We build V snow plows for ATVs, used by contractors and councils to clear paths.
We need a 12 V electric linear actuator, with its control box, to move the plow.

1. Volume is 5,000 sets a year. The price is at most 190 euros a set, with tooling spread over three years.
2. Stroke is 254 mm. Retracted, the plow's pins are 545.5 mm apart, within 2 mm. This must be settable at fitting without opening the actuator.
3. The pins are parallel, 12 or 12.7 mm thick, in double shear. The clevises are 26 mm wide inside at the rear and 29 mm at the rod, with 15 mm of depth behind each pin. They keep both ends from turning.
4. It pushes and pulls 4,500 N. At rest, without current, it holds 13,600 N either way, because the blade takes blows.
5. Speed is 16.7 mm/s without load. A full stroke at full load takes at most 20 s. Duty is 25%.
6. Driving against an obstacle or the end of travel must do no damage.
7. The vehicle supplies 12 V through a 25 A fuse.
8. It works outdoors from -25 to +65 C. The actuator is sealed to IP65; the box sits under the bodywork.
9. Across its length, the actuator has a space of 165 x 85 mm.
10. The box has 340 x 115 x 45 mm, with room for plugs and leads beyond its ends, on two M8 bolts 284 mm apart. Our hold-to-run handset has an 8-pole modular plug and carries signals only.
11. The set weighs at most 7 kg.
12. We expect a maker of geared drives with machining, gear cutting, presswork, welding and assembly. Its regular suppliers should cover castings, forgings, plastics, rubber, powder metal, springs, heat treatment, coatings and electronics.

## Design

## What the plow asks of the drive

There are two load cases: 4,500 N moving, and 13,600 N standing still without current. With a 5 mm lead and a screw efficiency of 0.9, the moving load takes 4,500 x 0.005 / (2π x 0.9) = 4.0 N m at the screw. The standing load turns the screw back with 13,600 x 0.005 x 0.9 / 2π = 9.7 N m. At 16.7 mm/s the screw runs at 200 rpm.

| Choice | Taken | Rejected | Why it loses |
|---|---|---|---|
| Motor | beside the tube | in line | its 118 mm would add to a length that the pins fix |
| Screw | ball, 16 x 5 | trapezoidal | at an efficiency of 0.4 the current rises from about 12 to 27 A, over the fuse |
| Holding | load brake on the screw | brake on the motor | the clutch between them slips at 6.4 N m at the screw, below 9.7 |
| Reduction | two stages | one stage, 12:240 | a module 1 wheel is 240 mm across; the space is 165 |
| Housing | aluminium | zinc | 0.9 kg of castings (estimate) gains 1.3 kg, and the set passes 7 kg |

## From 4,000 rpm to the screw

A 4,000 rpm motor needs 20:1. I use 12:60 teeth at module 1, then 12:48 at module 1.25. The shafts lie in one plane, 36 and 37.5 mm apart, so the gearbox is 148 x 76 mm. The motor must give (4.0 + 0.1) / 20 / 0.9² = 0.25 N m, where 0.1 is the brake's estimated drag and 0.9 the assumed efficiency of each stage. The kit is rated at 0.27 N m and 100 W.

A ball clutch on the middle shaft slips at 1.6 N m, or 1.4 times the 4.1 / 4 / 0.9 = 1.14 N m that the rated thrust takes there. Obstacles and hard stops therefore see about 6,300 N. The output teeth then carry 6.4 / 0.03 = 213 N over 12 mm of width.

## Holding a blow without current

A ball screw runs back under load, so a brake sits on its journal. A centre hub is pinned there. On each side follow a needle thrust bearing, an outer hub and a friction disc, and one wrap spring lies round all three hubs.

- **Driving against the load:** the spring slips and the needles roll.
- **Load driving:** the spring grips, and an outer hub drags on its disc.

The friction radius is 11.9 mm. Holding therefore needs a friction of 9.7 / (13,600 x 0.0119) = 0.06; greased, oil-filled bronze should give 0.08 to 0.12. The price of this brake is heat: lowering 4,500 N at 16.7 mm/s puts 68 W from the load alone into a disc.

The journal is weakest beside its 5 mm cross hole. There 54.5 mm² remain, so it carries 13,600 / 54.5 = 250 MPa.

## Push and pull through aluminium

Push goes from the rear disc into the front housing, where a rhombic hub and three full-depth ribs carry it to the walls. Pull goes through a steel cup into the tube socket and back along four long M5 screws. At 3,400 N each on 14.2 mm² they see 239 MPa, so I ask for class 8.8 or better.

The rear mount has a flange inside the cover. Pull seats it; push hangs on four M5 screws close to the long walls, and bends the 7 mm flange to an estimated 270 MPa at 13,600 N, where C45 yields at 340. Its eye keeps 192 mm² beside the pin hole: 71 MPa at 13,600 N.

The rod is 28 x 22 mm. At the full 799.5 mm between extended pins it would buckle at about 55 kN. The screw behind it carries the push over 285 mm; with an assumed 13 mm core it would buckle at about 35 kN.

## Finding the ends of the stroke

An encoder would need more cores in the lead. A 64:1 train of moulded gears turns one cam by 286 degrees over the stroke, and the cam trips two microswitches inside the case. Beyond each switch are 10 mm to a hard stop.

The clevises stop the rod from turning, so nothing inside has to. To set the length, the fitter runs the rod in until the switch trips, then turns the eye by hand. Parallel pins allow half turns, or 2.5 mm steps, so the length comes within 1.25 mm.

## Sealing a tube that breathes

Each stroke moves 616 mm² x 254 mm = 156 cm³ of air. A sealed case would suck water past its lips, so it breathes through a membrane in the rear cover. O-rings seal the motor, tube and mount, bonded washers seal the outer screw heads, and a double-lip wiper seals the rod.

## Box and wiring

The board lies flat, since its 92.8 mm width cannot stand in 45 mm. Two relays reverse the motor and short it when the handset is let go. A shunt lets the controller cut off a slipping clutch.

The 7 mm lead enters through a gland and ends in a keyed plug, with slack so that the cover can stand off. Each core passes one limit switch, then a grommet, then enters the motor. Diodes let the rod back away from a tripped switch.

## What each piece is made of

At 5,000 a year, casting, pressing and moulding tools pay.

| Pieces | Material | Process | What it asks of the shape |
|---|---|---|---|
| Four gearbox castings, motor cap | aluminium A380 | die-cast, machined, painted | draft, 3.2 mm gearbox walls, 0.5 mm on machined faces |
| Output gear, clutch gear, clutch plate | sintered steel | pressed, hardened | no undercuts |
| Motor and clutch shafts | 16MnCr5 | turned, hobbed, hardened, ground | pinion in one piece with the shaft |
| Brake hubs | 16MnCr5 | turned, hardened, ground | plain ground faces |
| Friction discs | sintered bronze | pressed, oil-filled | square boss against turning |
| Brake cup | S355 | drawn, flange faced | 2.5 mm inner radii |
| Wrap spring | spring steel | coiled | flat wire on edge |
| Rear mount | C45 | forged, turned | round flange |
| Rod end | C45 | turned | cross hole |
| Rod | stainless 304 | turned tube, polished | threads inside |
| Outer tube | 6061-T6 | turned tube, painted | thin ends for seals |
| Motor can | S235 | turned tube, painted | thin ends for seals |
| Tube cap | 6061-T6 | turned, anodised | seats bored from the face |
| Rod guides | acetal; bronze at the screw's tip | turned | short rings |
| Timing gears, cam wheel, cam | acetal | moulded | thin webs |
| Timing pinion, switch carrier, magnet spacer | PA6-GF30 | moulded | draft on the carrier and spacer |
| Box | ABS | moulded | 2.4 mm walls |
| Cover plate | PC film | steel-rule die | flat, 0.5 mm |
| Control board | FR4 | etched, soldered | notches round the box's screw pillars |
| Gaskets | aramid fibre board | steel-rule die | flat, 0.8 mm |

Ball screw, bearings, bushes, magnets, armature, brushes, switches, seals, connectors and screws are bought. The processes above are those of the expected maker and its regular suppliers.

## Building and opening it

The motor goes on the front housing first. The brake pack, nut and rod are built on the screw. A shim picked by the pack's depth sets 0.2 mm of end play, then socket and tube close over it. Clutch and output gear follow from the rear, then the middle housing, switches and cover.

Two M4 and two M3 screws hold the inner layers. Taking out the six case screws therefore opens the switches while the rest stays whole.

## Check against the brief

- **Volume and price:** not costed. Before release, quotes with the tooling spread over 15,000 sets must show at most 190 euros. Sintered wheels, die-cast housings, cam switches and a motor can cut from tube serve the price.
- **Stroke and pin distance:** the layout gives 254 and 545.5 mm. The 2.5 mm steps take up to 1.25 of the 2 mm allowed, so the switch must repeat within 0.75 mm, which is to be tested.
- **Pins and clevises:** met. Holes are 13 mm for pins up to 12.7, the ends 25.4 and 28 mm across in clevises of 26 and 29, with 13.5 and 9.5 mm behind the pins, where 15 are free.
- **4,500 N at 25% duty:** to be tested, with brake heat and motor torque.
- **13,600 N at rest:** missed. The castings reach an estimated 150 MPa where A380 yields at 160, which is the thinnest margin here. A crack could let the blade drop, so their ribs and walls must grow until the stress is at most 160 / 1.5 = 107 MPa, at some cost in mass. Where the metal can go, between gears, screws and gaskets, has to be worked out with a stress calculation of each casting under push and pull. The model that follows doesn't have this, and its release waits for it. The cup, the journal under thrust and torque, the screw's static rating and a brake friction above 0.06 need proof too. So do the 3 mm of rod end behind its pin hole, which the clevis leaves room to thicken.
- **Speed:** 4,000 / 20 x 5 / 60 = 16.7 mm/s at the motor's nominal speed, without its tolerance or the drag. This and the loaded stroke, estimated at 18 of the 20 s allowed, are to be tested.
- **Obstacles:** clutch setting to be tested, then repeated slipping at an obstacle and at both hard stops, with a look for damage.
- **25 A supply:** about 12 A at full thrust and 15 A slipping, both estimates; starting current to be tested.
- **Weather, IP65:** to be tested, and the drive run at -25 and +65 C. The box is open at its two sockets and depends on the bodywork.
- **Space:** met, 148 x 76 mm in 165 x 85.
- **Box:** met, 301 x 100 x 39 mm with its ears in 340 x 115 x 45, holes 284 mm apart. The handset jack fits. Letting go of the handset is not enough as an emergency stop, since a relay that welds shut would keep the blade moving. So a latching stop switch for 25 A DC sits in the box's supply, on 0.7 m of lead, to be screwed on within the driver's reach; it adds to the price. Whether the lead is long enough is to be tried on the vehicle. The controller's program is still to be written.
- **Mass:** 6.3 kg estimated as drawn, with leads, relays and stop switch. Castings with 150 / 107 = 1.4 times the section add at most 0.4 kg to their 0.9, which makes about 6.7 kg, to be weighed. The outer tube carries none of the thrust, so it is aluminium; in steel it would add 0.6 kg, and the set would reach 7.3 kg.

design.py (build123d, millimetres) builds the pieces and their assembly, and ends with product, the parts list, where each made piece names the folder of its shop programs. Its other words: bodies: what moves as one, the first standing still; joins: how the copies of a body hold; joints: a tree, each at 0 in the pose drawn; stops: copies that meet at the end of a range; couples: gears, screws, belts and cables; followers: pushed along until they touch; cables: drawn only; order: each copy with the way it comes from, and how far; show: about six seconds of the product at work; stands: false if it is held, hung or bolted down; mounted: what a wall, door or bench holds; part_of: the larger machine; carries: the load of its use; yearly: how many are made in a year; spec: the ratings, loads, sizes and flows of such a product; drives: what moves each axis; tolerances: datums, sizes and fits that matter, by piece. Part 1 of 4:

FILE: design.py
"""12 V ball screw linear actuator for a snow plow, 254 mm stroke, 4500 N, with its control box."""

import functools
import math

from build123d import *


# The actuator's pieces have their z along the rod. Across it, the screw lies at (0, 0) and the motor at (MOTOR_U, 0).
# X_... are stations along the rod, counted from the gearbox's rear face.

# ---- Ratings
STROKE, OVERTRAVEL = 254, 10  # between the limit switches, and on to each hard stop: two turns of the screw
LEAD = 5
THRUST, STATIC = 4500, 13600  # N, moving and at rest
SLIP = 1.4  # the clutch is set to slip at this share of the thrust
SPEED = 16.7  # mm/s without load

# ---- Gears: module, teeth, profile shift
MOTOR_PINION, CLUTCH_GEAR = (1, 12, 0.4), (1, 60, -0.4)
CLUTCH_PINION, OUTPUT_GEAR = (1.25, 12, 0.4), (1.25, 48, -0.4)
TIMING_PINION, TIMING_WHEEL = (0.8, 13, 0.25), (0.8, 52, -0.25)
BACKLASH, TIMING_BACKLASH = 0.06, 0.09  # off each gear's tooth
CLUTCH_U = -OUTPUT_GEAR[0] * (CLUTCH_PINION[1] + OUTPUT_GEAR[1]) / 2
MOTOR_U = CLUTCH_U - CLUTCH_GEAR[0] * (MOTOR_PINION[1] + CLUTCH_GEAR[1]) / 2
TIMING_PITCH = TIMING_WHEEL[0] * (TIMING_PINION[1] + TIMING_WHEEL[1]) / 2
TIMING_PINS = [(-k * TIMING_PITCH, 0) for k in (1, 2, 3)]
CAM_U = TIMING_PINS[2][0]
TIMING_RATIO = TIMING_WHEEL[1] / TIMING_PINION[1]
CAM_TURN = 360 * STROKE / LEAD / TIMING_RATIO**3

# ---- Gearbox
CASE_R = 38  # round end, and half the height
CASE_CORNER, CASE_BOW, CASE_CORNER_R = 26.5, 36.5, 3  # tube end: its corners and its bowed face, from the screw
FLANGE_BOW = 33  # the socket's side toward the motor
WALL, FLOOR, EDGE_R, ROOT_R = 3.2, 3.5, 1, 0.8
OUT_DRAFT, IN_DRAFT, BOSS_DRAFT = 0.8, 1.7, 4
STOCK = 0.5  # on cast faces that are machined
GASKET_T = 0.8  # hard fibre sheet, which bears the screws' full preload and gives a few hundredths under it
COVER_L, MIDDLE_L, FRONT_L, PAD_L, SOCKET_L = 40, 41, 15.5, 18, 26
X_MIDDLE = COVER_L + GASKET_T
X_FRONT = X_MIDDLE + MIDDLE_L + GASKET_T
X_FACE, X_PAD = X_FRONT + FRONT_L, X_FRONT + PAD_L
X_SOCKET = X_PAD + GASKET_T


def polar(r, angle, u=0):
    return (round(u + r * math.cos(math.radians(angle)), 3), round(r * math.sin(math.radians(angle)), 3))


SOCKET_SCREWS = [(a * 20, b * 31) for a, b in ((1, 1), (-1, 1), (-1, -1), (1, -1))]
END_ANGLES = (125, 235)
END_SCREWS = [polar(30, a, MOTOR_U) for a in END_ANGLES]
CASE_SCREWS = SOCKET_SCREWS + END_SCREWS
CASE_HOLE, HEAD_HOLE = 5.5, 9.4
SOCKET_SCREW_SEAT, END_SCREW_SEAT = 6.5, 13  # depths of the counterbores
SEAL_WASHER_T = 1  # a bonded seal lies under each head that the weather reaches
DOWELS, DOWEL_D, DOWEL_DEPTH = [(12.6, 33.3), (-12.6, -33.3)], 3, 6
# Middle housing and tube socket have screws of their own, so that the actuator stays whole and runs with its cover off
HOUSING_SCREWS, HOUSING_HOLE, HOUSING_HEAD_HOLE, HOUSING_SEAT, HOUSING_BOSS, HOUSING_THREAD = [(-59, s * 30.3) for s in (1, -1)], 4.5, 7.6, 4.5, 5, 9  # M4
FLANGE_SCREWS, FLANGE_HOLE, FLANGE_THREAD = [(-s * 9.5, s * 30) for s in (1, -1)], 3.4, 5  # M3

# ---- Rear cover and rear mount
BOSS_D, BOSS_H = 37, 7.5
MOUNT_D, COLLAR_D, PIN_HOLE, MOUNT_SINK, EYE_SINK = 25.4, 27.5, 13, 15.5, 14.5
X_MOUNT_TIP, X_REAR_PIN, X_COLLAR = -39.5, -26, -10
X_MOUNT_SEAT, MOUNT_FLANGE_D, MOUNT_FLANGE_T = 14, 58, 7
MOUNT_SCREWS, MOUNT_SCREW_SEAT = [(a * 9, b * 23) for a, b in ((1, 1), (-1, 1), (-1, -1), (1, -1))], 6.2  # the push hangs on them, so they stand near the two long walls
MOUNT_WEB, MOUNT_RIB = (15, 22), 9  # a web (half its width and length) ties their bosses to the hub, and a rib each to a case screw's boss
X_MOUNT_RING, MOUNT_GROOVE_D, MOUNT_GROOVE_W = -4, 24.3, 2.7  # for an O-ring 24 x 2
GLAND_U, GLAND_D, GLAND_PITCH, GLAND_BOSS = -59, 16, 1.5, 7  # M16 x 1.5
CABLE_D, CORE_D = 7, 2.8
VENT, VENT_HOLE, VENT_D, VENT_T = (-90, 0), 4.6, 15, 0.3  # the rod draws 156 cm3 of air a stroke through a membrane

# ---- Middle housing
MIDDLE_FLOOR, MIDDLE_RIB, TAIL_BOSS, BUSH_BOSS = 3, 5.5, 5.7, 7.9  # heights above its rear face
TAIL_BUSH, CLUTCH_REAR_BUSH, CLUTCH_FRONT_BUSH = (10, 16, 8, 22, 3), (8, 12, 8, 16, 2), (6, 10, 6, 14, 2)  # bore, outside, length, flange, its thickness
REAR_BUSHES = [((0, 0), TAIL_BUSH, TAIL_BOSS), ((CLUTCH_U, 0), CLUTCH_REAR_BUSH, BUSH_BOSS)]
SCREW_BUSH = (12, 16, 12)
TIMING_PIN_D, TIMING_PIN_HOLE, TIMING_PIN_L, TIMING_PIN_DEPTH = 4, 3.97, 24, 7.5
GROMMETS = [(-46, s * 25) for s in (1, -1)]
GROMMET_HOLE, GROMMET_T, GROMMET_BORE, GROMMET_OD, GROMMET_F, GROMMET_SKIN = 10, 1.5, 7, 14, 2, 0.8  # panel's hole and thickness, bore, flanges across and thick
CARRIER_LEGS = [(u, s * v) for u, v in ((-33.5, 27), (-72, 27.5)) for s in (1, -1)]
LEAD_SOCKET_AT, LEAD_SOCKET_EARS = (17.5, 10), 9.5
LEAD_SOCKET_SCREWS = [(LEAD_SOCKET_AT[0] + s * LEAD_SOCKET_EARS, LEAD_SOCKET_AT[1]) for s in (1, -1)]

# ---- Front housing
FRONT_ROOM, FRONT_EDGE_R = FRONT_L - FLOOR, 1.5
CLUTCH_BOSS, MOTOR_BOSS, THRUST_ROOM = 6.6, 5, 12.8  # from the rim
THRUST_HUB, THRUST_RIBS, THRUST_TIE = (16.5, 27), [(-21, 7.4), (0, 6), (20, 4.5)], 4  # a rhombic hub and three ribs (place, thickness) of full depth carry the push to the walls
THRUST_CORES, THRUST_CORE_D = [(0, s * 14) for s in (1, -1)], 5.5  # cored out of the hub's thick ends
PAD_CORE, PAD_CORE_FLOOR = (-18.7, 0), 7.5  # cored from the pad, where hub and rib meet
AIR_HOLE = (11.5, 17)  # joins the tube's air to the gearbox's
CLUTCH_BORE_END, MOTOR_SEAT = 13, 7.5
SPIGOT_D, SPIGOT_BORE, SPIGOT_H = 59.3, 53, 5
LUG_NOTCH_W, LUG_NOTCH_DEPTH = 8, 2  # in the spigot, for the magnet spacer's lug
TIE_BOLTS = [polar(25.5, a, MOTOR_U) for a in (165, -15)]
MOTOR_CLOCK = -15  # tie bolts; magnets and brushes stand square to them
BRUSH_ANGLES = (MOTOR_CLOCK + 90, MOTOR_CLOCK - 90)
CARD_SCREWS = [polar(20, a, MOTOR_U) for a in (10, 190)]
WIRE_HOLES, WIRE_HOLE = [polar(21.5, a, MOTOR_U) for a in (120, 217)], 5
END_THREAD, CORED_D, CORED_L = 10.7, 3.9, 10.5  # M5 threads, and the cored leads of their drills

# ---- Motor
CAN_D, CAN_BORE, CAN_REGISTER, CAN_RING_D, CAN_RING_L = 64, 59, 59.4, 61.6, 2.6
CAN_LEAD_IN, CAN_LEAD_ANGLE, CAN_EDGE = 1.2, 18, 0.2  # each mouth opens wider than the O-ring on its spigot, which it squeezes by 0.35
X_CAP, CAP_L, CAP_BOSS_D, CAP_BOSS_H = 206.5, 6, 28, 3.5
CAP_FLOOR, CAP_SEAT, CAP_HUB = 3, 5.7, -3.5
FRONT_BEARING, REAR_BEARING = (10, 15.1, 26, 8), (8, 12.5, 22, 7)  # 6000 and 608: bore, inner ring, outside, width
SEAT_OVER = 0.01  # the top of k6, for the bearings' seats on the shaft
WAVE_H = 1.2
X_MOTOR_PINION, X_FRONT_BEARING = 71, X_FRONT + MOTOR_SEAT
X_REAR_BEARING = X_CAP + CAP_SEAT - WAVE_H - REAR_BEARING[3]
ARMATURE_D, ARMATURE_BORE, X_STACK, STACK_L, SLOTS, HEAD_L = 44, 9.5, 129, 60, 12, 12
COMMUTATOR_D, COMMUTATOR_L = 22, 18
MAGNET_L, MAGNET_ARC, AIR_GAP = 70, 125, 0.5
X_MAGNET, X_SPACER = X_STACK - (MAGNET_L - STACK_L) / 2, X_FACE + SPIGOT_H + 0.2
SPACER_D, SPACER_WALL, SPACER_DRAFT, FINGER_L = CAN_BORE - 0.1, 1.5, 0.5, 8
BREAKER, BREAKER_R, BREAKER_ANGLE = (4.5, 7, 12), 20, 142  # thick, wide, long; it stands on the brush card
CARD_T, BRUSH, BRUSH_Z, BRUSH_BACK = 2, (6, 10, 9), 9, 25  # carbon: thick, wide, long
CARD_BORE = FRONT_BEARING[2] + 1  # passes the rotor's bearing

# ---- Clutch: the plate stands on the shaft's flats, and the gear slides back against the disc springs to ride over the balls
X_CLUTCH_SHAFT, X_CLUTCH_COLLAR, X_CLUTCH_PINION, X_CLUTCH = 43, 51.1, 51.7, 65
CLUTCH_SEAT_D, CLUTCH_FLATS, CLUTCH_THREAD = 10, 8.4, 8
DISC_D, DISC_BORE, DISC_T, DISCS, DISC_ROOM = 20, 10.2, 0.5, 4, 4.3  # the room is for springs and shim
SHIM_T = 0.25  # picked from 0.1 to 0.5 for a slip at 1.6 N m; the rated thrust takes 1.15
DISC_H = (DISC_ROOM - SHIM_T) / DISCS  # 1.15 high when free; they press with 125 N
X_PLATE, PLATE_D, PLATE_T, POCKET_DEPTH = 65.8, 33, 5.3, 3.5
BALL_D, BALL_SEAT, BALL_POCKET, BALLS = 5, 3, 5.2, [polar(11.5, 60 * k) for k in range(6)]
X_BALLS = X_PLATE + PLATE_T - POCKET_DEPTH + BALL_D / 2
X_CLUTCH_GEAR = X_BALLS + math.sqrt(BALL_D**2 - BALL_SEAT**2) / 2
CLUTCH_GEAR_W, CLUTCH_WEB, CLUTCH_RECESS, CLUTCH_GEAR_BORE = 6, 4.5, 48, CLUTCH_SEAT_D + 0.04
X_DISCS = X_CLUTCH_GEAR + CLUTCH_WEB + SHIM_T
X_CLUTCH_NUT = X_CLUTCH_GEAR + CLUTCH_WEB + DISC_ROOM
X_CLUTCH_JOURNAL, X_CLUTCH_END = X_FRONT + CLUTCH_BOSS - CLUTCH_FRONT_BUSH[4] - 0.2, 94

# ---- Output gear and ball screw
X_OUTPUT, OUTPUT_W, OUTPUT_WEB, OUTPUT_HUB, OUTPUT_RIM, OUTPUT_HOLE = 52, 12, 6, 20, 49, 7
KEY_W, KEY_L, KEY_SUNK = 3, 10, 1.8  # DIN 6885
SCREW_D, JOURNAL_D, TAIL_D, STUB_D, STUB_FLAT = 16, 12, 10, 5, 1.8
X_STUB, X_TAIL, X_JOURNAL = 34.7, 40.2, X_OUTPUT + OUTPUT_W + 0.1
CIRCLIP_T, CIRCLIP_GROOVE, CIRCLIP_SLOT = 1, 9.6, 1.1  # DIN 471; it keeps the gear on the screw's shoulder, clear of the tail bush
WEAR = 1.3  # the screw may move so far either way as the friction discs wear, before anything else takes thrust
NUT_SQUARE, NUT_L, NOSE_L = 25.4, 30.5, 13
TIP_GUIDE_D, TIP_GUIDE_L, STOP_PIN_D, STOP_PIN_L = 21.6, 12, 5, 20  # also the hard stop, which takes the clutch's slip

# ---- Load brake. Against the load the wrap spring slips and the needles roll; with the load it grips, and an outer hub drags on its friction disc.
# The discs are oil-filled bronze on ground, hard steel, greased before the cup closes: friction 0.08 to 0.12 at a radius of 11.9, and 7 MPa at the rated thrust.
# The brake holds from 0.06, the motor backs out of a stall up to 0.14 and lowers the rated load up to 0.17
LINING_D, LINING_BORE, LINING_T, GROOVES, GROOVE_W, GROOVE_DEPTH = 34, 12.4, 3, 4, 1.5, 0.7
SQUARE, SQUARE_R, SQUARE_H = 17, 3.5, 2.8  # the boss that centres a disc and keeps it from turning
SQUARE_SEAT, SQUARE_SEAT_R, SQUARE_SEAT_DEPTH = SQUARE + 0.2, 3.1, 3  # in the front housing and in the cup's floor
HUB_D, OUTER_HUB_L, CENTRE_HUB_L = 33, 9.5, 10
HUB_PIN_D, HUB_PIN_L, HUB_PIN_HOLE = 5, 32, 4.99  # pressed into the centre hub, and shut in by the wrap spring
HUB_LEAD_IN = (HUB_D - 1, 1)  # across and long; it opens the wrap spring
NEEDLE_D, NEEDLE_T, RACE_T, HUB_GAP = 26, 2, 1, 0.3  # AXK 1226 between two AS 1226
HUB_RECESS = NEEDLE_T + 2 * RACE_T - HUB_GAP
HUB_FACE = CENTRE_HUB_L / 2 + HUB_GAP + OUTER_HUB_L  # from the middle of the pack
BRAKE_SHIM, END_PLAY = (22, 32, 0.5), 0.2  # the shim lies under the rear disc, and is picked from 0.1 to 1 for the play that frees the unloaded side
X_HUB = X_PAD + BRAKE_SHIM[2] + LINING_T + HUB_FACE
WRAP_WIRE, WRAP_THICK, WRAP_PITCH, WRAP_COILS = 2, 0.8, 0.82, 34.5  # flat wire wound on edge, right hand; it nearly fills the room between the discs, and so covers both outer hubs wherever it floats
WRAP_GRIP, WRAP_FREE_D = 0.08, HUB_D - 0.6  # its bore is smaller when free, and is drawn nearly at the hubs' size
CUP_T, CUP_BORE, CUP_FLANGE_D, CUP_R, CUP_FLANGE_R, CUP_AIR_HOLE = 3, 39, 54, 2.5, 2.5, 4  # the cup carries the pull
CUP_FACED, CUP_FACED_D = 0.2, 48  # off each side of its flange, which then lies flush in the socket, on the gasket
X_CUP, X_CUP_FLOOR = X_SOCKET - CUP_FACED, X_HUB + HUB_FACE + LINING_T + END_PLAY
CUP_DEPTH = X_CUP_FLOOR - X_CUP

# ---- The nut runs between the brake's cup and the screw's tip guide
X_THREAD, X_NUT = X_CUP_FLOOR + CUP_T + 0.6, X_CUP_FLOOR + CUP_T + OVERTRAVEL
X_TIP = X_NUT + NUT_L + NOSE_L + STROKE + OVERTRAVEL
X_STOP_PIN, X_SCREW_END = X_TIP + TIP_GUIDE_L / 2, X_TIP + TIP_GUIDE_L + 1

# ---- Tube socket, tube and rod
SOCKET_D, SOCKET_FLANGE_T, RIB_T, RIB_TIP, RIB_SLOPE = 60, 7.5, 8, 42.4, 2.3
TUBE_D, TUBE_BORE, X_TUBE_END = 50.8, 46.8, 489
TUBE_THREAD, CAP_THREAD, FINE = 50, 48, 1  # M50 x 1 and M48 x 1
TUBE_SEAT, TUBE_THREAD_L, SOCKET_THROAT, SOCKET_MOUTH = 5, 9, 46.4, 51
SET_SCREW_Z, SOCKET_RING_Z, SOCKET_RING_D, SOCKET_RING_W = 16.5, 21, 53.1, 2.1
SOCKET_THREAD, RIB_CORES = 15.5, [(0.81 * u, 0.81 * v) for u, v in SOCKET_SCREWS]
X_TUBE = X_SOCKET + TUBE_SEAT
TUBE_CAP_L, TUBE_CAP_HEAD_D, TUBE_CAP_HEAD_L, TUBE_CAP_THREAD_L, TUBE_CAP_PILOT = 26, 49, 5.5, 15, 46.4
CAP_RING_Z, CAP_GROOVE_D, CAP_GROOVE_W = 22, 46.8, 2.1  # for an O-ring 46.5 x 1.5
SPANNER_HOLES, SPANNER_D, SPANNER_DEPTH = [polar(20.7, a) for a in (0, 180)], 2.5, 3
TUBE_CAP_EDGE = 0.3  # chamfer on each edge of its face
GUIDE_D, GUIDE_L, WIPER_D, WIPER_L = 33, 16, 36, 7  # the guide bush is shut in between the cap's lip and the wiper
GUIDE_Z = TUBE_CAP_L - WIPER_L - GUIDE_L
ROD_D, ROD_BORE, X_ROD_END, X_FRONT_PIN, X_ROD_TIP = 28, 22, 511, 519.5, 529
ROD_THREAD, ROD_PITCH, ROD_THREAD_L, SHANK_L = 24, 1.5, 17, 15  # M24 x 1.5
X_ROD = X_NUT + NUT_L
RING_D, RING_L, RING_VENTS = 46.3, 10, [polar(18.6, a) for a in (90, 270)]
ROD_STEP_D, ROD_STEP_L = 26.4, 3  # the guide ring's lip is shut in between this step and the nut

# ---- Limit switches. The cam is keyed, and counts the screw's turns. The limits are set from outside: run in until the switch
# stops the motor, then turn the rod by hand until the pin holes are 545.5 apart. Switch, play and run-on take up to 4.5 mm of the overtravel.
TIMING_LEVEL, TIMING_W, TIMING_BORE, CAM_WHEEL_BORE = 4, 3.5, 4.2, 4.1
TIMING_RECESS, TIMING_ROOT_R = 2, 1  # the recess leaves a web of 1.9, whose roots are rounded with half of that
X_TIMING = X_MIDDLE - 0.1  # the first timing gear's hub
X_CARRIER, CARRIER_T, LEG_FLOOR = 25.5, 2.5, 2.5
SWITCH_L, SWITCH_H, SWITCH_T, SWITCH_HOLES = 27.8, 15.9, 10.3, [(-11.1, -5.15), (11.1, 5.15)]  # V3 size: the hole at the plunger's end is the lower one
PLUNGER_AT, PLUNGER_FREE, PLUNGER_R, PLUNGER_TRAVEL, PLUNGER_TRIP = -9.1, 10.75, 1.6, 2.2, 1.2
TAB_NC, TAB_NO, TAB_COMMON, TAB_END, TAB_T, TAB_W = 4.5, -1.5, -10.5, 22.5, 0.8, 6.3
DIODE_D, DIODE_L, DIODE_WIRE = 8.8, 9, 1.3
SWITCH_PADS = (3, 8)  # retract switch, extend switch
CAM_R, CAM_LIFT, CAM_EDGE_R, CAM_GAP, CAM_T = 9.8, 2.65, 2, 0.55, 5  # a lobe presses 0.9 past the trip, and holds that on to the hard stop
CAM_BORE, CAM_FLAT, CAM_WALL, CAM_WEB, CAM_JOURNAL = 8, 3, 1.7, 2, 9.2
CAM_PLAY, TRIP_ANGLE = 0.1, 20  # the plunger pushes the cam aside by its play; a switch trips so far before the middle of its lobe
SWITCH_U, SWITCH_V = CAM_U - PLUNGER_AT, CAM_R + CAM_GAP + PLUNGER_FREE
X_SWITCHES = [X_CARRIER - pad - SWITCH_T / 2 for pad in SWITCH_PADS]
X_CAM_SEAT = X_SWITCHES[0] + CAM_T / 2
PRESSED = PLUNGER_TRIP + CAM_PLAY
FLANK_ANGLE = TRIP_ANGLE + math.degrees(math.acos((CAM_R + PLUNGER_R) / (CAM_R + PLUNGER_R + CAM_GAP + PRESSED)))
LOBE_ANGLE = CAM_TURN / 2 + TRIP_ANGLE - 90  # from the flat to each lobe
CAM_CLOCK = 90 + TRIP_ANGLE - LOBE_ANGLE  # where the flat points with the rod retracted
LEAD_SOCKET_W, LEAD_SOCKET_H, LEAD_SOCKET_BACK, LEAD_SOCKET_MOUTH, LEAD_EAR_T, LEAD_PLUG_L, LEAD_PITCH = 13, 9, -4, 14, 2.5, 9, 5.7
FLAG_BARREL, FLAG_H = 3, 7.5  # a flag receptacle's crimp: past the tab's end, and out to the side

# ---- Control box: x along it from the end with the lead, y across it, z up
BOX_L, BOX_W, BOX_H, BOX_SEAM, BOX_BEVEL, BOX_CORNER = 270, 100, 39, 20, 3, 1.5
BOX_WALL, BOX_DRAFT, TONGUE_T, TONGUE_H = 2.4, 0.8, 1, 2.2
EAR_T, EAR_W, EAR_L, EAR_HOLE, EAR_HOLE_AT = 4, 46, 15.5, 9, 7
NOTCH_W, NOTCH_H, NOTCH_L = 5, 3.3, 1.3  # either side of an ear
LABEL_Y, LABEL_TOP, LABEL_T = 22.5, 30, 0.5
BOARD_Z, BOARD_T, BOARD_MARGIN = 8.6, 1.6, 3.6
BOARD_SCREWS = [(12, 56), (12, 91), (135, 10), (135, 90), (258, 30), (258, 86)]
BOX_SCREWS = [(x, y) for x in (40, 230) for y in (13, 87)]
JACK_Y, JACK_W, JACK_H, JACK_L = 13.4, 15.3, 13.3, 17.8  # 8P8C
JACK_PINS = [(-14 - 2.54 * (k % 2), -4.445 + 1.27 * k) for k in range(8)]
JACK_PEGS = [(-7.65, s * 5.715) for s in (1, -1)]
OUTLET_Y, OUTLET_W, OUTLET_H, OUTLET_L, CONTACT_PITCH = 74, 18, 9.6, 12.8, 4.2  # motor socket, 2 x 4 at 4.2 mm pitch; its plug clears an M8 head on the ear
OUTLET_PINS = [(x, (k - 1.5) * CONTACT_PITCH) for x in (13.9, 19.4) for k in range(4)]
OUTLET_PEGS = [(6.6, s * 1.5 * CONTACT_PITCH) for s in (1, -1)]
INLET_Y, INLET_D, INLET_FLATS = 18, 12.7, 11.4  # hole of the strain relief bushing
SUPPLY_PADS, FUSE_PEG = [(56, 22), (30, 27)], (72.4, 14.75)
PILOT_29, PILOT_35 = 2.3, 2.75  # for thread-forming screws

AXIS_Z = CASE_R
BOX_AT, BOX_TURN = (108, -262), -37.5
PLUG_AT, PLUG_TURN, PLUG_ROLL, PLUG_W, PLUG_T = (261.5, -119), 13, 26, 22, 12.5
CONNECTOR_AT, CONNECTOR_TURN, CONNECTOR_W, CONNECTOR_H = (67.5, -337), -44, 18, 15
STOP_AT, STOP_L, STOP_W, STOP_H, STOP_ENTRY, STOP_SLEEVE = (-50, -285), 72, 50, 34, 13, 8  # stop switch; a lead enters through a sleeve at each end, at the height of STOP_ENTRY

BASE = (Align.CENTER, Align.CENTER, Align.MIN)
CUT = Mode.SUBTRACT


# ---------------------------------------------------------------- Sketches and features that many pieces share


def half_section(*points):
    """A turned outline through (diameter, z) points; a third size is the radius of that corner."""
    with BuildSketch(Plane.XZ) as sketch:
        Polygon(*[(d / 2, z) for d, z, *_ in points], align=None)
        for d, z, r in (point for point in points if len(point) == 3):
            fillet(sketch.vertices().sort_by_distance((d / 2, z, 0))[0], r)
    return sketch.sketch


def posts(places, d, z0, z1, draft=0, mode=Mode.ADD):
    """Round bosses or holes, d across at z0, that narrow toward z1 by the draft."""
    end = d - 2 * abs(z1 - z0) * math.tan(math.radians(draft))
    low, high = (d, end) if z0 < z1 else (end, d)
    with Locations(*[(x, y, min(z0, z1)) for x, y in places]):
        if draft:
            Cone(low / 2, high / 2, abs(z1 - z0), align=BASE, mode=mode)
        else:
            Cylinder(d / 2, abs(z1 - z0), align=BASE, mode=mode)


def drilled(places, d, z0, z1):
    """Blind holes from z0, at full size down to z1, with a 140 degree point."""
    point = z1 + math.copysign(d / 2 / math.tan(math.radians(70)), z1 - z0)
    with BuildPart(mode=Mode.PRIVATE) as hole:
        revolve(half_section((0, z0), (d, z0), (d, z1), (0, point)), Axis.Z)
    with Locations(*places):
        add(hole.part, mode=CUT)


def drafted(sketch, z0, z1, draft, mode=Mode.ADD):
    """The sketch at z0, drawn toward z1 and narrowing by the draft."""
    with BuildPart(mode=Mode.PRIVATE) as body:
        extrude(sketch, amount=abs(z1 - z0), taper=draft)
    turned = (body.part.center().Z > 0) != (z1 > z0)
    add(Pos(0, 0, z0) * (body.part.mirror(Plane.XY) if turned else body.part), mode=mode)


def blend_roots(part, z, r):
    """Rounds the edges of the faces at height z, where walls, ribs and bosses leave a floor."""
    fillet(part.faces().filter_by(Plane.XY).filter_by_position(Axis.Z, z - 0.01, z + 0.01).edges(), r)


def bar(a, b, width):
    """A strip with round ends from a to b."""
    with BuildSketch() as sketch:
        SlotCenterPoint(((a[0] + b[0]) / 2, (a[1] + b[1]) / 2), b, width)
    return sketch.sketch


def rounded(x0, x1, y0, y1, r):
    with BuildSketch() as sketch:
        with Locations(((x0 + x1) / 2, (y0 + y1) / 2)):
            RectangleRounded(x1 - x0, y1 - y0, r) if r else Rectangle(x1 - x0, y1 - y0)
    return sketch.sketch


def square(size, r):
    return rounded(-size / 2, size / 2, -size / 2, size / 2, r)


def block(x0, x1, y0, y1, z0, z1, mode=Mode.ADD):
    with Locations((x0, y0, z0)):
        Box(x1 - x0, y1 - y0, z1 - z0, align=Align.MIN, mode=mode)


def tip_d(gear):
    return gear[0] * (gear[1] + 2 + 2 * gear[2])


@functools.cache
def teeth(gear, backlash=BACKLASH, turn=0):
    """Involute spur teeth of 20 degrees, the first one on +x."""
    module, count, shift = gear
    pressure, pitch = math.radians(20), 360 / count
    base, tip = module * count / 2 * math.cos(pressure), tip_d(gear) / 2
    root = tip - 2.25 * module
    involute = lambda a: math.tan(a) - a
    on_pitch = (math.pi / 2 + 2 * shift * math.tan(pressure) - backlash / module) / count
    half = lambda r: math.degrees(on_pitch + involute(pressure) - involute(math.acos(min(base / r, 1))))
    foot = max(base, root)
    radii = [foot + (tip - foot) * f for f in (0, 0.45, 1)]
    edges = []
    for a in (turn + k * pitch for k in range(count)):
        rising, falling = ([polar(r, a + side * half(r)) for r in radii] for side in (-1, 1))
        corners = [polar(root, a + half(foot)), polar(root, a + pitch - half(foot))]
        edges += [Edge.make_three_point_arc(*rising), Edge.make_line(rising[-1], falling[-1]), Edge.make_three_point_arc(*falling[::-1]), Edge.make_line(*corners)]
        if root < foot:
            edges += [Edge.make_line(falling[0], corners[0]), Edge.make_line(polar(root, a - half(foot)), rising[0])]
    return Sketch([Face(Wire(edges))])


def ring(bore, outside, length, edge=0):
    with BuildPart() as part:
        Cylinder(outside / 2, length, align=BASE)
        Hole(bore / 2)
        if edge:
            chamfer(part.edges().filter_by(GeomType.CIRCLE), edge)
    return part.part


# ---------------------------------------------------------------- Gearbox


@functools.cache
def case_outline(inset=0, flange=False):
    """The gearbox's outline, or that of the socket's flange."""
    with BuildSketch() as sketch:
        with BuildLine():
            near, bow = (-CASE_CORNER, -FLANGE_BOW) if flange else (MOTOR_U, MOTOR_U - CASE_R)
            Line((near, CASE_R), (CASE_CORNER, CASE_R))
            ThreePointArc((CASE_CORNER, CASE_R), (CASE_BOW, 0), (CASE_CORNER, -CASE_R))
            Line((CASE_CORNER, -CASE_R), (near, -CASE_R))
            ThreePointArc((near, -CASE_R), (bow, 0), (near, CASE_R))
        make_face()
        if inset:
            offset(amount=-inset, kind=Kind.INTERSECTION)
        fillet(sketch.vertices().filter_by_position(Axis.X, -CASE_R, CASE_R), max(CASE_CORNER_R - inset, 2))
    return sketch.sketch


@functools.cache
def room_outline(boss_r, end_boss_r, dowel_r=3, blend=2.6, housing_boss_r=HOUSING_BOSS):
    """The room inside the wall, round the bosses of screws and dowels."""
    with BuildSketch() as sketch:
        add(case_outline(WALL))
        for places, r in ((SOCKET_SCREWS, boss_r), (DOWELS, dowel_r)):
            with Locations(*places):
                Circle(r, mode=CUT)
        for screw, angle in zip(END_SCREWS, END_ANGLES):
            add(bar(screw, polar(CASE_R, angle, MOTOR_U), 2 * end_boss_r), mode=CUT)
        for u, v in HOUSING_SCREWS if housing_boss_r else ():
            add(bar((u, math.copysign(CASE_R, v)), (u, v), 2 * housing_boss_r), mode=CUT)
    with BuildSketch() as blended:
        add(sketch.faces().sort_by(SortBy.AREA)[-1].outer_wire().offset_2d(-blend).offset_2d(blend).edges())
        make_face()
    return blended.sketch


@functools.cache
def rear_cover_casting():
    rim = COVER_L + STOCK
    with BuildPart() as room:
        drafted(room_outline(5.8, 5.5, 4, housing_boss_r=0), rim, FLOOR, IN_DRAFT)
        posts([(0, 0)], BOSS_D - 1, FLOOR - 1, X_MOUNT_SEAT + STOCK, BOSS_DRAFT, CUT)
        posts(MOUNT_SCREWS, 15, FLOOR - 1, X_MOUNT_SEAT + STOCK, BOSS_DRAFT, CUT)
        posts([(GLAND_U, 0)], 24, FLOOR - 1, GLAND_BOSS, BOSS_DRAFT, CUT)
        for end in ((CASE_BOW, 0), (GLAND_U, 0)):  # ribs that carry the thrust to the walls
            drafted(bar((0, 0), end, 3.6), FLOOR - 1, X_MOUNT_SEAT - 0.5 if end[0] >= 0 else GLAND_BOSS - 0.5, BOSS_DRAFT, CUT)
        for inner, outer in zip(MOUNT_SCREWS, SOCKET_SCREWS):
            drafted(bar(inner, outer, MOUNT_RIB), FLOOR - 1, X_MOUNT_SEAT - 0.5, BOSS_DRAFT, CUT)
        drafted(rounded(-MOUNT_WEB[0], MOUNT_WEB[0], -MOUNT_WEB[1], MOUNT_WEB[1], 2), FLOOR - 1, X_MOUNT_SEAT - 0.5, BOSS_DRAFT, CUT)
        blend_roots(room, FLOOR, ROOT_R)
    with BuildPart() as cover:
        drafted(case_outline(), rim, 0, OUT_DRAFT)
        fillet(cover.faces().sort_by(Axis.Z)[0].edges(), EDGE_R)
        posts([(0, 0)], BOSS_D, 0, -BOSS_H, 2)
        fillet(cover.faces().sort_by(Axis.Z)[0].edges(), EDGE_R)
        fillet(cover.faces().filter_by(Plane.XY).sort_by(Axis.Z)[1].inner_wires()[0].edges(), ROOT_R)
        add(room.part, mode=CUT)
        posts([(0, 0)], COLLAR_D - 0.6, X_MOUNT_SEAT + STOCK, -BOSS_H, 2.1, CUT)
        posts([(GLAND_U, 0)], GLAND_D - 2.2, GLAND_BOSS, 0, 3.6, CUT)
        posts([VENT], VENT_HOLE, FLOOR, 0, 5.2, CUT)
        for places, seat, top, draft in ((SOCKET_SCREWS, SOCKET_SCREW_SEAT, rim, IN_DRAFT), (END_SCREWS, END_SCREW_SEAT, rim, 1.9), (MOUNT_SCREWS, MOUNT_SCREW_SEAT, X_MOUNT_SEAT + STOCK, 3.4)):
            posts(places, HEAD_HOLE, seat, 0, -9.5 / math.sqrt(seat), CUT)
            posts(places, CASE_HOLE, seat, top, -draft, CUT)
    return cover.part


def make_rear_cover():
    with BuildPart() as cover:
        add(rear_cover_casting())
        split(bisect_by=Plane.XY.offset(COVER_L), keep=Keep.BOTTOM)
        posts([(0, 0)], MOUNT_FLANGE_D + 1, X_MOUNT_SEAT, X_MOUNT_SEAT + 1, mode=CUT)  # seat of the mount's flange
        revolve(half_section((0, -BOSS_H), (COLLAR_D, -BOSS_H), (COLLAR_D, X_MOUNT_SEAT - 0.8), (COLLAR_D + 1.6, X_MOUNT_SEAT), (0, X_MOUNT_SEAT)), Axis.Z, mode=CUT)
        posts([(GLAND_U, 0)], GLAND_D, 0, GLAND_BOSS, mode=CUT)
        drilled(DOWELS, DOWEL_D + 0.05, COVER_L, COVER_L - DOWEL_DEPTH)
    return cover.part


@functools.cache
def middle_housing_casting():
    rim = MIDDLE_L + STOCK
    with BuildPart() as room:
        drafted(room_outline(4.1, 4.6), rim, MIDDLE_FLOOR, IN_DRAFT)
        for centre, bush, top in REAR_BUSHES:
            posts([centre], bush[3] + 2.5, MIDDLE_FLOOR - 1, top + STOCK, BOSS_DRAFT, CUT)
        posts(TIMING_PINS[2:], 9, MIDDLE_FLOOR - 1, BUSH_BOSS - 0.4, BOSS_DRAFT, CUT)
        drafted(bar(*TIMING_PINS[:2], 9), MIDDLE_FLOOR - 1, BUSH_BOSS - 0.4, BOSS_DRAFT, CUT)
        posts(CARRIER_LEGS, 7, MIDDLE_FLOOR - 1, MIDDLE_RIB + 0.5, BOSS_DRAFT, CUT)
        drafted(bar((CASE_BOW, LEAD_SOCKET_AT[1]), LEAD_SOCKET_SCREWS[1], 7), MIDDLE_FLOOR - 1, MIDDLE_RIB, BOSS_DRAFT + 2, CUT)
        for a, b in (((CASE_BOW, 0), (MOTOR_U - CASE_R, 0)), *(((u, -CASE_R), (u, CASE_R)) for u in (0, CARRIER_LEGS[0][0])), *((leg, TIMING_PINS[2]) for leg in CARRIER_LEGS[2:])):
            drafted(bar(a, b, 3.2), MIDDLE_FLOOR - 1, MIDDLE_RIB, BOSS_DRAFT + 2, CUT)
        blend_roots(room, MIDDLE_FLOOR, ROOT_R)
    with BuildPart() as housing:
        drafted(case_outline(), rim, -STOCK, OUT_DRAFT)
        add(room.part, mode=CUT)
        posts(CASE_SCREWS, CASE_HOLE, rim, -STOCK, -1.5, CUT)
        posts(HOUSING_SCREWS, HOUSING_HOLE, HOUSING_SEAT, rim, -1.6, CUT)
        posts(HOUSING_SCREWS, HOUSING_HEAD_HOLE, HOUSING_SEAT, -STOCK, -4.3, CUT)
        for centre, bush, top in REAR_BUSHES:
            posts([centre], bush[1] - 0.6, top + STOCK, -STOCK, 3.7, CUT)
        posts(GROMMETS, GROMMET_OD + 0.6, GROMMET_T, MIDDLE_FLOOR + ROOT_R, -7, CUT)
        posts(GROMMETS, GROMMET_HOLE + 0.25, GROMMET_T, -STOCK, 7, CUT)
    return housing.part


def make_middle_housing():
    with BuildPart() as housing:
        add(middle_housing_casting())
        split(bisect_by=Plane.XY.offset(MIDDLE_L), keep=Keep.BOTTOM)
        split(bisect_by=Plane.XY, keep=Keep.TOP)
        for centre, bush, top in REAR_BUSHES:
            posts([centre], bush[3] + 4, top, top + 1, mode=CUT)
            posts([centre], bush[1], 0, top, mode=CUT)
            posts([centre], bush[1] + 0.8, top, top - 0.4, 45, CUT)
        posts(TIMING_PINS, TIMING_PIN_HOLE, 0, BUSH_BOSS, mode=CUT)
        posts(CARRIER_LEGS + LEAD_SOCKET_SCREWS, 3, 0, MIDDLE_RIB + 0.5, mode=CUT)
        drilled(DOWELS, DOWEL_D, 0, DOWEL_DEPTH)
        drilled(DOWELS, DOWEL_D + 0.05, MIDDLE_L, MIDDLE_L - DOWEL_DEPTH)
    return housing.part


def front_pockets(blend=1.8):
    """The room beside the motor, then the pockets between the ribs under the brake."""
    with BuildSketch() as sketch:
        add(room_outline(4.1, 4.6, housing_boss_r=4.1))
        Polygon((THRUST_HUB[0], 0), (0, THRUST_HUB[1]), (-THRUST_HUB[0], 0), (0, -THRUST_HUB[1]), mode=CUT)
        add(bar((THRUST_RIBS[0][0], 0), (CASE_BOW, 0), THRUST_TIE), mode=CUT)
        for u, thick in THRUST_RIBS:
            add(bar((u, -CASE_R), (u, CASE_R), thick), mode=CUT)
    return [Sketch([Face(face.outer_wire().offset_2d(-blend).offset_2d(blend))]) for face in sketch.faces().sort_by(Axis.X)]


@functools.cache
def front_housing_casting():
    motor, (beside_motor, *pockets) = [(MOTOR_U, 0)], front_pockets()
    with BuildPart() as room:
        drafted(beside_motor, -STOCK, FRONT_ROOM, 2.8)
        posts([(CLUTCH_U, 0)], CLUTCH_FRONT_BUSH[3] + 3, FRONT_ROOM + 1, CLUTCH_BOSS - STOCK, BOSS_DRAFT, CUT)
        posts(motor, FRONT_BEARING[2] + 7, FRONT_ROOM + 1, MOTOR_BOSS, BOSS_DRAFT, CUT)
        for screw in (TIE_BOLTS[0], *CARD_SCREWS):
            drafted(bar(motor[0], screw, 7.6), FRONT_ROOM + 1, 9, BOSS_DRAFT + 2, CUT)
        drafted(bar((MOTOR_U, -5.5), (CLUTCH_U, -5.5), 10), FRONT_ROOM + 1, 9.2, BOSS_DRAFT + 2, CUT)
        drafted(bar((0, 0), motor[0], 3.6), FRONT_ROOM + 1, 8, BOSS_DRAFT, CUT)
        for pocket in pockets:
            drafted(pocket, -STOCK, THRUST_ROOM, 2.8)
        blend_roots(room, FRONT_ROOM, ROOT_R)
        blend_roots(room, THRUST_ROOM, ROOT_R)
    with BuildPart() as housing:
        drafted(case_outline(), -STOCK, FRONT_L, 1.2)
        fillet(housing.faces().sort_by(Axis.Z)[-1].edges(), FRONT_EDGE_R)
        drafted(case_outline(0.4, True), FRONT_L - FRONT_EDGE_R, PAD_L + STOCK, 2.8)
        posts(motor, CAN_D + 1, FRONT_L, FRONT_L + STOCK, 20)
        posts(motor, SPIGOT_D + 1.4, FRONT_L, FRONT_L + SPIGOT_H, 2.5)
        with BuildPart(mode=Mode.PRIVATE) as well:  # room for the brush card
            posts(motor, SPIGOT_BORE, FRONT_L, FRONT_L + SPIGOT_H, -4.3)
            posts(TIE_BOLTS, 7.6, FRONT_L, FRONT_L + SPIGOT_H, 4.3, CUT)
        add(well.part, mode=CUT)
        add(room.part, mode=CUT)
        for face in (-STOCK, PAD_L + STOCK):
            posts([(0, 0)], SCREW_BUSH[1] - 0.5, face, PAD_L / 2, 3.1, CUT)
        posts(THRUST_CORES, THRUST_CORE_D, -STOCK, THRUST_ROOM, 2.8, CUT)
        posts([PAD_CORE], THRUST_CORE_D - 0.5, PAD_L + STOCK, PAD_CORE_FLOOR, 2.9, CUT)
        posts([(CLUTCH_U, 0)], CLUTCH_FRONT_BUSH[1] - 0.8, CLUTCH_BOSS - STOCK, CLUTCH_BORE_END, 3.7, CUT)
        posts(motor, FRONT_BEARING[2] - 0.6, FRONT_L, MOTOR_SEAT + STOCK, 3.5, CUT)
        posts(motor, 21, MOTOR_SEAT + STOCK, MOTOR_BOSS, 5.5, CUT)
        posts(WIRE_HOLES, WIRE_HOLE, FRONT_ROOM, FRONT_L, -5.2, CUT)
        posts(SOCKET_SCREWS, CASE_HOLE, -STOCK, PAD_L + STOCK, -2.2, CUT)
        posts(END_SCREWS, CORED_D, -STOCK, CORED_L, 2.9, CUT)
    return housing.part


def make_front_housing():
    motor = [(MOTOR_U, 0)]
    with BuildPart() as housing:
        add(front_housing_casting())
        split(bisect_by=Plane.XY, keep=Keep.TOP)
        block(-CASE_R, CASE_R, -CASE_R, CASE_R, PAD_L, PAD_L + 1, CUT)
        with Locations((MOTOR_U, 0, FRONT_L)):  # seat and spigot of the motor can
            add(ring(SPIGOT_D, CAN_D + 2, SPIGOT_H), mode=CUT)
        posts([(0, 0)], SCREW_BUSH[1], 0, PAD_L, mode=CUT)
        posts([(0, 0)], SCREW_BUSH[1] + 0.8, 0, 0.4, 45, CUT)
        posts([(CLUTCH_U, 0)], CLUTCH_FRONT_BUSH[3] + 3, CLUTCH_BOSS, CLUTCH_BOSS - 1, mode=CUT)
        posts([(CLUTCH_U, 0)], CLUTCH_FRONT_BUSH[1], CLUTCH_BOSS, CLUTCH_BORE_END, mode=CUT)
        posts([(CLUTCH_U, 0)], CLUTCH_FRONT_BUSH[1] + 0.8, CLUTCH_BOSS, CLUTCH_BOSS + 0.4, 45, CUT)
        posts(motor, FRONT_BEARING[2], FRONT_L, MOTOR_SEAT, mode=CUT)
        posts(motor, FRONT_BEARING[2] + 0.8, FRONT_L, FRONT_L - 0.4, 45, CUT)
        posts(TIE_BOLTS, 4, 8, FRONT_L + SPIGOT_H, mode=CUT)
        posts(CARD_SCREWS, 3, 8, FRONT_L, mode=CUT)
        posts(END_SCREWS, 5, 0, END_THREAD, mode=CUT)
        drilled(END_SCREWS, 4.2, 0, END_THREAD + 1.5)
        posts(DOWELS, DOWEL_D, 0, PAD_L, mode=CUT)
        posts(HOUSING_SCREWS, 4, 0, HOUSING_THREAD, mode=CUT)
        drilled(HOUSING_SCREWS, 3.3, 0, HOUSING_THREAD + 1.2)
        posts([*FLANGE_SCREWS, AIR_HOLE], FLANGE_HOLE, THRUST_ROOM, PAD_L, mode=CUT)
        drafted(square(SQUARE_SEAT, SQUARE_SEAT_R), PAD_L, PAD_L - SQUARE_SEAT_DEPTH, 0, CUT)
        block(MOTOR_U - LUG_NOTCH_W / 2, MOTOR_U + LUG_NOTCH_W / 2, 0, CASE_R, FRONT_L + SPIGOT_H - LUG_NOTCH_DEPTH, FRONT_L + SPIGOT_H, CUT)
    return housing.part


@functools.cache
def tube_socket_casting():
    with BuildPart() as socket:
        drafted(case_outline(0.3, True), -STOCK, SOCKET_FLANGE_T, 1.8)
        posts([(0, 0)], SOCKET_D + 0.4, SOCKET_FLANGE_T - 1, SOCKET_L, 1.1)
        fillet(socket.faces().sort_by(Axis.Z)[-1].edges(), 0.8)
        for u, v in SOCKET_SCREWS:  # each rib holds the thread of a case screw
            angle = math.degrees(math.atan2(v, u))
            with BuildPart(mode=Mode.PRIVATE) as rib:
                with BuildSketch(Plane.XY.offset(SOCKET_FLANGE_T - 0.5)):
                    add(rounded(TUBE_D / 2, RIB_TIP, -RIB_T / 2, RIB_T / 2, 2.6).rotate(Axis.Z, angle))
                with BuildSketch(Plane.XY.offset(SOCKET_L - 0.2)):
                    add(rounded(TUBE_D / 2, RIB_TIP - RIB_SLOPE, 0.45 - RIB_T / 2, RIB_T / 2 - 0.45, 2.15).rotate(Axis.Z, angle))
                loft(ruled=True)
            add(rib.part)
        fillet(socket.faces().filter_by(Plane.XY).sort_by(Axis.Z)[1].inner_wires()[0].edges(), ROOT_R)
        posts(SOCKET_SCREWS + RIB_CORES, CORED_D, -STOCK, CORED_L, 2.9, CUT)
        posts([(0, 0)], TUBE_THREAD - 2.2, TUBE_SEAT + STOCK, SOCKET_L, -2.1, CUT)
        posts([(0, 0)], SOCKET_THROAT - 0.7, TUBE_SEAT + STOCK, -STOCK, 4.3, CUT)
    return socket.part


CUP_SEAT = CUP_T - 2 * CUP_FACED
SOCKET_BORE = [(CUP_FLANGE_D + 0.3, 0), (CUP_FLANGE_D + 0.3, CUP_SEAT), (CUP_FACED_D + 1, CUP_SEAT), (SOCKET_THROAT, CUP_SEAT + 1.6), (SOCKET_THROAT, TUBE_SEAT), (TUBE_THREAD + 0.4, TUBE_SEAT), (TUBE_THREAD + 0.4, TUBE_SEAT + 2), (TUBE_THREAD, TUBE_SEAT + 2),
               (TUBE_THREAD, TUBE_SEAT + TUBE_THREAD_L - 1), (SOCKET_MOUTH, TUBE_SEAT + TUBE_THREAD_L - 0.5), (SOCKET_MOUTH, SOCKET_RING_Z), (SOCKET_RING_D, SOCKET_RING_Z), (SOCKET_RING_D, SOCKET_RING_Z + SOCKET_RING_W),
               (SOCKET_MOUTH, SOCKET_RING_Z + SOCKET_RING_W), (SOCKET_MOUTH, SOCKET_L - 0.5), (SOCKET_MOUTH + 1, SOCKET_L)]


def make_tube_socket():
    with BuildPart() as socket:
        add(tube_socket_casting())
        split(bisect_by=Plane.XY, keep=Keep.TOP)
        revolve(half_section((0, 0), *SOCKET_BORE, (0, SOCKET_L)), Axis.Z, mode=CUT)
        posts(SOCKET_SCREWS, 5, 0, SOCKET_THREAD, mode=CUT)
        drilled(SOCKET_SCREWS, 4.2, 0, SOCKET_THREAD + 1.5)
        drilled(DOWELS, DOWEL_D + 0.05, 0, DOWEL_DEPTH - 1.2)
        posts(FLANGE_SCREWS, 3, 0, FLANGE_THREAD, mode=CUT)
        drilled(FLANGE_SCREWS, 2.5, 0, FLANGE_THREAD + 0.8)
        with Locations(Location((0, 0, SET_SCREW_Z), (0, -90, 0))):
            Cylinder(2, SOCKET_D, align=BASE, mode=CUT)
    return socket.part


@functools.cache
def case_gasket_outline():
    """A band on the wall with an ear at each screw; the two ears beside the clutch gear are open."""
    with BuildSketch() as sketch:
        add(case_outline())
        add(room_outline(5.9, 5.9, 4.75, 1.6, HOUSING_BOSS + 0.3).faces()[0], mode=CUT)
        with Locations((CLUTCH_U, 0)):
            Circle(tip_d(CLUTCH_GEAR) / 2 + 1.2, mode=CUT)
        for u, v in SOCKET_SCREWS[1:3]:
            add(bar((u, v), (u - 3, v - math.copysign(5.3, v)), CASE_HOLE), mode=CUT)
        for places, d in ((CASE_SCREWS, CASE_HOLE), (HOUSING_SCREWS, HOUSING_HOLE), (DOWELS, DOWEL_D + 0.1)):
            with Locations(*places):
                Circle(d / 2, mode=CUT)
    return sketch.sketch


@functools.cache
def socket_gasket_outline():
    with BuildSketch() as sketch:
        add(case_outline(0, True))
        for places, d in (([(0, 0)], CUP_FACED_D - 1), (SOCKET_SCREWS, CASE_HOLE), (FLANGE_SCREWS, FLANGE_HOLE), (DOWELS, DOWEL_D + 0.1)):
            with Locations(*places):
                Circle(d / 2, mode=CUT)
    return sketch.sketch


def make_case_gasket():
    with BuildPart() as gasket:
        extrude(case_gasket_outline(), amount=GASKET_T, dir=(0, 0, 1))
    return gasket.part


def make_socket_gasket():
    with BuildPart() as gasket:
        extrude(socket_gasket_outline(), amount=GASKET_T, dir=(0, 0, 1))
    return gasket.part


def pin_hole(z, d, sink):
    """The cross hole of a mount, for a 12 or 12.7 mm pin, countersunk at both ends."""
    with Locations(*[Location((0, s * d / 2, z), (-s * 90, 0, 0)) for s in (1, -1)]):
        CounterSinkHole(PIN_HOLE / 2, sink / 2, d, 90)


X_MOUNT_BACK = X_MOUNT_SEAT + MOUNT_FLANGE_T
MOUNT_SHANK = [(MOUNT_D - 1.6, X_MOUNT_TIP), (MOUNT_D, X_MOUNT_TIP + 0.8), (MOUNT_D, X_COLLAR - 0.3), (COLLAR_D - 0.06, X_COLLAR + 1), (COLLAR_D - 0.06, X_MOUNT_SEAT), (MOUNT_FLANGE_D - 1, X_MOUNT_SEAT), (MOUNT_FLANGE_D, X_MOUNT_SEAT + 0.5)]

def make_rear_mount():
    with BuildPart() as mount:
        revolve(half_section((0, X_MOUNT_TIP), *MOUNT_SHANK, (MOUNT_FLANGE_D, X_MOUNT_BACK - 0.5), (MOUNT_FLANGE_D - 1, X_MOUNT_BACK), (0, X_MOUNT_BACK)), Axis.Z)
        with Locations((0, 0, X_MOUNT_RING)):
            add(ring(MOUNT_GROOVE_D, COLLAR_D + 1, MOUNT_GROOVE_W), mode=CUT)
        pin_hole(X_REAR_PIN, MOUNT_D, MOUNT_SINK)
        posts(MOUNT_SCREWS, 5, X_MOUNT_SEAT, X_MOUNT_BACK, mode=CUT)
    return mount.part


# ---------------------------------------------------------------- Tube and rod

TUBE_L = X_TUBE_END - X_TUBE
TUBE_FOOT = [(TUBE_THREAD - 1.4, 0), (TUBE_THREAD, 0.7), (TUBE_THREAD, TUBE_THREAD_L), (TUBE_D, TUBE_THREAD_L + 1.5)]
TUBE_MOUTH_THREAD = TUBE_CAP_THREAD_L + 2


def make_outer_tube():
    with BuildPart() as tube:
        revolve(half_section((TUBE_BORE, 0), *TUBE_FOOT, (TUBE_D, TUBE_L - 0.2), (TUBE_D - 0.4, TUBE_L), (TUBE_BORE, TUBE_L)), Axis.Z)
        posts([(0, 0)], CAP_THREAD, TUBE_L, TUBE_L - TUBE_MOUTH_THREAD, mode=CUT)
        posts([(0, 0)], TUBE_CAP_HEAD_D + 0.1, TUBE_L, TUBE_L - TUBE_CAP_HEAD_L, mode=CUT)
        posts([(0, 0)], TUBE_CAP_HEAD_D + 0.7, TUBE_L, TUBE_L - 0.8, 22, CUT)  # lead-in for the O-ring
    return tube.part


CAP_SHOULDER = TUBE_CAP_L - TUBE_CAP_HEAD_L
TUBE_CAP_OUTSIDE = [(TUBE_CAP_PILOT - 1, 0), (TUBE_CAP_PILOT, 0.5), (TUBE_CAP_PILOT, TUBE_CAP_L - TUBE_CAP_THREAD_L), (CAP_THREAD, TUBE_CAP_L - TUBE_CAP_THREAD_L + 0.8), (CAP_THREAD, CAP_SHOULDER), (TUBE_CAP_HEAD_D, CAP_SHOULDER)]
TUBE_CAP_RIM = [(TUBE_CAP_HEAD_D, TUBE_CAP_L - TUBE_CAP_EDGE), (TUBE_CAP_HEAD_D - 2 * TUBE_CAP_EDGE, TUBE_CAP_L)]
TUBE_CAP_LIP = ROD_D + 1


def make_tube_cap():
    with BuildPart() as cap:
        revolve(half_section((0, 0), *TUBE_CAP_OUTSIDE, *TUBE_CAP_RIM, (0, TUBE_CAP_L)), Axis.Z)
        with Locations((0, 0, CAP_SHOULDER - 2)):
            add(ring(TUBE_CAP_PILOT, CAP_THREAD + 1, 2), mode=CUT)  # thread relief
        Hole(TUBE_CAP_LIP / 2)
        with Locations((0, 0, CAP_RING_Z)):
            add(ring(CAP_GROOVE_D, TUBE_CAP_HEAD_D + 1, CAP_GROOVE_W), mode=CUT)
        posts([(0, 0)], GUIDE_D, GUIDE_Z, GUIDE_Z + GUIDE_L, mode=CUT)
        posts([(0, 0)], GUIDE_D + 1, GUIDE_Z + GUIDE_L, GUIDE_Z + GUIDE_L - 0.5, 45, CUT)
        posts([(0, 0)], WIPER_D, TUBE_CAP_L, TUBE_CAP_L - WIPER_L, mode=CUT)
        drilled(SPANNER_HOLES, SPANNER_D, TUBE_CAP_L, TUBE_CAP_L - SPANNER_DEPTH)
        for places, d in (([(0, 0)], WIPER_D), (SPANNER_HOLES, SPANNER_D)):
            posts(places, d + 2 * TUBE_CAP_EDGE, TUBE_CAP_L, TUBE_CAP_L - TUBE_CAP_EDGE, 45, CUT)
    return cap.part


GUIDE_BUSH = (ROD_D + 0.3, GUIDE_D + 0.09, GUIDE_L)
GUIDE_RING, RING_LIP = (ROD_D + 0.1, RING_D, RING_L), (ROD_STEP_D + 0.3, ROD_STEP_L - 0.3)
TIP_GUIDE = (JOURNAL_D + 0.1, TIP_GUIDE_D, TIP_GUIDE_L)


def make_guide_bush():
    return ring(*GUIDE_BUSH, 0.5)


def make_guide_ring():
    (bore, outside, length), (lip, lip_l) = GUIDE_RING, RING_LIP
    with BuildPart() as guide:
        revolve(half_section((lip, 0), (outside, 0), (outside, length), (bore, length), (bore, lip_l), (lip, lip_l)), Axis.Z)
        ends = guide.edges().filter_by(GeomType.CIRCLE).group_by(Axis.Z)
        chamfer(ends[0] + ends[-1], 0.5)
        posts(RING_VENTS, 5, 0, length, mode=CUT)
    return guide.part


def make_tip_guide():
    with BuildPart() as guide:
        add(ring(*TIP_GUIDE, 0.5))
        with Locations(Location((0, 0, X_STOP_PIN - X_TIP), (90, 0, 0))):
            Cylinder(STOP_PIN_D / 2, 2 * TIP_GUIDE_D, mode=CUT)
    return guide.part


ROD_L = X_ROD_END - X_ROD
ROD_LINE, ROD_LINE_W, ROD_LINE_DEPTH = ROD_L - 3.3, 0.6, 0.2  # the ring's floor; its flanks slope at 45 degrees, and leave no edge for a hand or the wiper's lips
ROD_LINE_D = ROD_D - 2 * ROD_LINE_DEPTH
ROD_FOOT = [(ROD_STEP_D - 0.4, 0), (ROD_STEP_D, 0.2), (ROD_STEP_D, ROD_STEP_L), (ROD_D - 0.6, ROD_STEP_L), (ROD_D, ROD_STEP_L + 0.3)]


def make_rod():
    with BuildPart() as rod:
        revolve(half_section((ROD_BORE, 0), *ROD_FOOT, (ROD_D, ROD_L - 0.3), (ROD_D - 0.6, ROD_L), (ROD_BORE, ROD_L)), Axis.Z)
        posts([(0, 0)], ROD_THREAD, 0, ROD_THREAD_L, mode=CUT)
        posts([(0, 0)], ROD_THREAD, ROD_L, ROD_L - ROD_THREAD_L, mode=CUT)
        revolve(half_section((ROD_D, ROD_LINE - ROD_LINE_DEPTH), (ROD_LINE_D, ROD_LINE), (ROD_LINE_D, ROD_LINE + ROD_LINE_W), (ROD_D, ROD_LINE + ROD_LINE_W + ROD_LINE_DEPTH)), Axis.Z, mode=CUT)
    return rod.part


EYE_L = X_ROD_TIP - X_ROD_END
SHANK_RELIEF_D, SHANK_RELIEF_L = ROD_THREAD - 2.3, 3
ROD_END_SHANK = [(ROD_THREAD - 2.4, -SHANK_L), (ROD_THREAD, 1.2 - SHANK_L), (ROD_THREAD, 0), (ROD_D - 0.6, 0), (ROD_D, 0.3)]


def make_rod_end():
    with BuildPart() as end:
        revolve(half_section((0, -SHANK_L), *ROD_END_SHANK, (ROD_D, EYE_L - 0.6), (ROD_D - 1.2, EYE_L), (0, EYE_L)), Axis.Z)
        with Locations((0, 0, -SHANK_RELIEF_L)):
            add(ring(SHANK_RELIEF_D, ROD_THREAD + 1, SHANK_RELIEF_L), mode=CUT)
        pin_hole(X_FRONT_PIN - X_ROD_END, ROD_D, EYE_SINK)
    return end.part
